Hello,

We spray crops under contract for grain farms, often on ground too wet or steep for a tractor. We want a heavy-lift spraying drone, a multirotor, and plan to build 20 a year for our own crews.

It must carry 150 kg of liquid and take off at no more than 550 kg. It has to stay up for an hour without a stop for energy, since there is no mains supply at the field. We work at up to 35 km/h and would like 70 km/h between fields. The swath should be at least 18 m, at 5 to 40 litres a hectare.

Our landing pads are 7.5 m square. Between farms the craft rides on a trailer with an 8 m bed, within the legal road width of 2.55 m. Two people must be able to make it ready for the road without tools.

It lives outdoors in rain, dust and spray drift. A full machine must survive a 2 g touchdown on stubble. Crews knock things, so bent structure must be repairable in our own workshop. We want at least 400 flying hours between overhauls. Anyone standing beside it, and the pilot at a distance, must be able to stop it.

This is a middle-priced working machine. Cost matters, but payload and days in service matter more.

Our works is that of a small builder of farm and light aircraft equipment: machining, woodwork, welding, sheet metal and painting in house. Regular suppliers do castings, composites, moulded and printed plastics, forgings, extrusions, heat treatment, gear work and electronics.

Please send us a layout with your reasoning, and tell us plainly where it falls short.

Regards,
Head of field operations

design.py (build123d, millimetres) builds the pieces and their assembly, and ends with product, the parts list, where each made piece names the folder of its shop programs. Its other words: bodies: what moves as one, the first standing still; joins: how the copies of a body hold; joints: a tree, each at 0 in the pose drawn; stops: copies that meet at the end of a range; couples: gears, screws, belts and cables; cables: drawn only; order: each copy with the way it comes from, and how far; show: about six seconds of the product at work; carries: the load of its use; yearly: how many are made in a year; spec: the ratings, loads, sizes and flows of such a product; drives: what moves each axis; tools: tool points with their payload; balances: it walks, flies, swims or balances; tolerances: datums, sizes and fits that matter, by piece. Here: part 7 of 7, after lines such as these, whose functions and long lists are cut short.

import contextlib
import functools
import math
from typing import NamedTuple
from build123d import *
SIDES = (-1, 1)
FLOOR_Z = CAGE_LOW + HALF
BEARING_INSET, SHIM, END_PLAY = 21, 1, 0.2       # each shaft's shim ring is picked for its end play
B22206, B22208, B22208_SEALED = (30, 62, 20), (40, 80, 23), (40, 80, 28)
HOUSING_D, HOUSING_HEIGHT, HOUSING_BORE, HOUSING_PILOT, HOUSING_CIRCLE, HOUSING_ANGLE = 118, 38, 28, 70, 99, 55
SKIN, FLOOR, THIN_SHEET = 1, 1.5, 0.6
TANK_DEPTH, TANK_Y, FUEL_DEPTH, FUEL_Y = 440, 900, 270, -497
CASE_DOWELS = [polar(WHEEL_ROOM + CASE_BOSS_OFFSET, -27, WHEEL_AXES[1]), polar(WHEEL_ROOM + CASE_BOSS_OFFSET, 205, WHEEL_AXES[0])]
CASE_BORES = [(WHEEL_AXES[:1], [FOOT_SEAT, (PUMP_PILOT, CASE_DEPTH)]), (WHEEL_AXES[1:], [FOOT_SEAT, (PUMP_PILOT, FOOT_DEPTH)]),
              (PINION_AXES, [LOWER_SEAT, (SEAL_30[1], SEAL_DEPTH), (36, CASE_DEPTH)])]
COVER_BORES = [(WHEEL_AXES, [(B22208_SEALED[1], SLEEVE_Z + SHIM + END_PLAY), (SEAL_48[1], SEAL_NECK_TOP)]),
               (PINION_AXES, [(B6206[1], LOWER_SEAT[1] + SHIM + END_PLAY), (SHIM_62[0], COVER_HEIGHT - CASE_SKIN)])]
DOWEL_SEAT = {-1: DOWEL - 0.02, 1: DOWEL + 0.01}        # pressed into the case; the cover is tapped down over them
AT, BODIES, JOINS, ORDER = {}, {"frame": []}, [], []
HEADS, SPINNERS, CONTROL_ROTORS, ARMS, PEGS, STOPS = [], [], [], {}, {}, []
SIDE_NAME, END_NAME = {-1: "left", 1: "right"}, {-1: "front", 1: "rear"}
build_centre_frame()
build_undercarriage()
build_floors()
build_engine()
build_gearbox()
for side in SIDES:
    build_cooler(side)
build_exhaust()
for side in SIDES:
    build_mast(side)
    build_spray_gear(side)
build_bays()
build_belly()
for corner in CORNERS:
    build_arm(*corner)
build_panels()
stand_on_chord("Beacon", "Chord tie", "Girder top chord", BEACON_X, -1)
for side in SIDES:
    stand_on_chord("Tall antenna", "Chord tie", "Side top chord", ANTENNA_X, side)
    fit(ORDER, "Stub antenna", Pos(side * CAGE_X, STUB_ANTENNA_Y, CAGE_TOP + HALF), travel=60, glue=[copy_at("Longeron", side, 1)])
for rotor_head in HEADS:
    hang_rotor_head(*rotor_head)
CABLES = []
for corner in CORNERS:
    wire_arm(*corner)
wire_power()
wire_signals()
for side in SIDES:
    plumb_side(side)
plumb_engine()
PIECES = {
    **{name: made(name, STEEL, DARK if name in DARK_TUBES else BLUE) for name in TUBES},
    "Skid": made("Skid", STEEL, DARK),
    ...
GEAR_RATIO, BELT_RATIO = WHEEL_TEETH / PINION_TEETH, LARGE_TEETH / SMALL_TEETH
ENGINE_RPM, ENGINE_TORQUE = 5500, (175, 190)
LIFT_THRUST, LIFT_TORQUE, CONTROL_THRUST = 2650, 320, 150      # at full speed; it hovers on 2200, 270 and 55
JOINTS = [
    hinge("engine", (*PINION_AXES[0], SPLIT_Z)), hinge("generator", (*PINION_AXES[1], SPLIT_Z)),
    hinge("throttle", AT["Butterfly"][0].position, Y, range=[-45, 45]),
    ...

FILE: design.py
COUPLES = [
    {"follows": "left drive shaft", "drive": "engine", "ratio": -1 / GEAR_RATIO, "between": ["Gear wheel-1", "Pinion shaft-1"]},
    {"follows": "right drive shaft", "drive": "left drive shaft", "ratio": -1, "between": ["Gear wheel-2", "Gear wheel-1"]},
    {"follows": "generator", "drive": "right drive shaft", "ratio": -GEAR_RATIO, "between": ["Pinion shaft-2", "Gear wheel-2"]},
    *[{"follows": f"{SIDE_NAME[s]} lift rotor", "drive": f"{SIDE_NAME[s]} drive shaft", "between": [f"Mast pulley-{k}", f"Drive pulley-{k}"], "belt": f"Belt-{k}"} for k, s in enumerate(SIDES, 1)],
    *[{"follows": f"{SIDE_NAME[s]} idler", "drive": f"{SIDE_NAME[s]} drive shaft", "between": [f"Idler roller-{k}", f"Drive pulley-{k}"], "belt": f"Belt-{k}", "crossed": True} for k, s in enumerate(SIDES, 1)],
    {"follows": "guide roller", "drive": "left drive shaft", "between": ["Guide roller-1", "Drive pulley-1"], "belt": "Belt-1", "crossed": True},
]
DRIVES = [
    {"joint": "engine", "by": ["Engine-1", "Crankshaft-1"], "rated": ENGINE_TORQUE[0], "peak": ENGINE_TORQUE[1], "speed": 6 * ENGINE_RPM},
    {"joint": "throttle", "by": ["Throttle body-1", "Butterfly-1"], "rated": 2, "peak": 4, "speed": 300},
    *[{"joint": name, "by": copies, "rated": 4, "peak": 6, "speed": 6 * 5500} for name, _, _, _, copies, _ in CONTROL_ROTORS],
    *[{"joint": name, "by": copies, "rated": 0.1, "peak": 0.2, "speed": 6 * 8000} for name, _, copies in SPINNERS],
]


def running(lift, control, spray, throttle):
    """Turns of the lift rotors, control rotors and atomisers, and the throttle's angle."""
    return {"engine": round(360 * lift * GEAR_RATIO * BELT_RATIO), "throttle": throttle,
            **{name: 360 * control * hand for name, _, _, hand, _, _ in CONTROL_ROTORS}, **{name: 360 * spray for name, _, _ in SPINNERS}}


def case_tolerances(way, bores):
    dowels = [{"at": [*xy, 5 * way], "d": DOWEL_SEAT[way], "size": "H7", "position": 0.04} for xy in CASE_DOWELS]
    seats = [{"at": [*xy, way * (BEARING_INSET + 8)], "d": steps[0][0], "size": "H7", "position": 0.03} for axes, steps in bores for xy in axes]
    floors = [{"at": [xy[0] + steps[0][0] / 2 - 2, xy[1], way * steps[0][1]], "place": 0.05} for axes, steps in bores for xy in axes]
    return {"general": "ISO 2768-mK", "features": dowels + seats + floors}


product = {
    "name": "Heavy-lift crop-spraying multirotor drone",
    "yearly": 20,
    "pieces": PIECES,
    "bodies": BODIES,
    # weld is TIG on steel, also stainless, and spin welding on the tanks, crimp a set rivet nut, tie a nylon cable tie, and press on a bung, V-ring or hose the rubber's own grip
    "joins": JOINS,
    "joints": JOINTS,
    "stops": STOPS,
    "couples": COUPLES,
    "drives": DRIVES,
    # Rails, with each cable's diameter; all power wires are fine-stranded copper in silicone
    #   generator: three phases of 25 mm2 (23) to the rectifier, which steps down to 58 V from 3500 rpm up; the lightest hover is at 3900
    #   58 V, 140 A lasting and 300 A for seconds, in single wires of 50 mm2 (14): rectifier to buffer battery, with 160 A fuses at both ends;
    #       from the battery's 250 A fuse through the two contactors, in parallel in one box, to both fuse boxes, and minus from box to box;
    #       the contactor's coil supply first works its precharge relay, which fills the controllers' capacitors, and the main contacts close a second later
    #   14 V, 40 A: converter, fed from the rectifier's 15 A fuse (8); one output to the starter battery (8), and from its fuse to starter and engine control unit (10, two wires)
    #   avionics, 14 V, 5 A: two inlets of the interface board, each behind a fuse and a diode: the converter's other output (5), and the starter battery by the engine loom (5)
    #   5 V: two converters on the board, one for each supply input of the autopilot (5, with a serial line); a third one for the board's controller and the sensors
    # Loads
    #   control motors, 8 x 12 A in hover and 55 A at peak, four at a time: each its own 60 A fuse, feed of 2 x 10 mm2 (12), 80 A controller and 3 x 8 mm2 (12);
    #       commands by CAN (3), from controller to controller
    #   radiator fan, 14 A: 20 A fuse in the left box, 2 x 2.5 mm2 (8)
    #   dosing pumps, 2 x 4 A: 10 A fuse and feed (6) to the spray controller, and three phases from there (6); speed command and flow count by the mast loom (5) from the interface board
    #   atomisers, 4 x 1.4 A: from their spray controller (5)
    #   Hall speed sensors and level senders: to the plugs on their spray controller (3), then by the mast loom to the board; the autopilot trims the pumps so that both tanks empty alike
    #   throttle servo with potentiometer, fuel pump with level sender (5 each), oil sensor (3): engine control unit; that by the engine loom (5) from the board
    #   lamp bar, beacon, radar altimeter, video radio (3 each): 14 V outputs of the board, each with a fuse of its own; camera: from the video radio (5)
    #   position lamps: lamp outputs of the rear lower controllers (3); antennas: four coaxial cables (3) to the autopilot, one each to video radio and stop receiver
    #   stop: a fused output of the board, which no controller switches, runs through stop button and key switch (5), from there out and back to the button on each end panel (5 each, the rear one in a heat-proof sleeve where it passes 42 under the exhaust), and through the stop receiver (6) to both contactors' coils (5);
    #       their second contacts cut the ignition (5). The pilot stops the craft from outside its rotors by the receiver.
    "cables": CABLES,
    "order": ORDER,
    "balances": True,
    "tools": [{"on": f"Liquid tank-{k}", "at": [0, s * TANK_Y, FLOOR_Z + FLOOR], "payload_kg": 75} for k, s in enumerate(SIDES, 1)],
    "carries": [{"on": ["Liquid tank-1", "Liquid tank-2"], "newtons": 1470}],
    "show": [{"move": running(0.5, 1, 0, 15), "seconds": 1.5}, {"light": True, "seconds": 0.3}, {"move": running(2.5, 5, 3, 45), "seconds": 2, "steady": True},
             {"move": running(5, 10, 9, 30), "seconds": 2.2, "steady": True}],
    # The empty mass is an estimate: 450 kg at take-off, less 150 of liquid and 35 of fuel.
    "spec": {"grams": 265000, "use": "outdoor", "volts": 58, "loads": [
        *[{"on": f"Rotor hub-{k}", "newtons": LIFT_THRUST, "way": [0, 0, 1]} for k in (1, 2)],
        *[{"joint": f"{SIDE_NAME[s]} lift rotor", "newton_metres": LIFT_TORQUE} for s in SIDES],
        *[{"on": copies[1], "newtons": CONTROL_THRUST, "way": list(axis)} for _, _, axis, _, copies, _ in CONTROL_ROTORS]]},
    # Each half of the gearbox gets its dowel holes and bearing seats in one set-up.
    "tolerances": {
        "together": [["Gearbox case", "Gearbox cover"]],
        "Gearbox case": case_tolerances(-1, CASE_BORES),
        "Gearbox cover": case_tolerances(1, COVER_BORES),
        "Mast housing": {"general": "ISO 2768-mK", "features": [{"at": [B22208[1] / 2, 0, HOUSING_HEIGHT - B22208[2] / 2], "size": "H7", "ra": 0.8}]},
    },
}
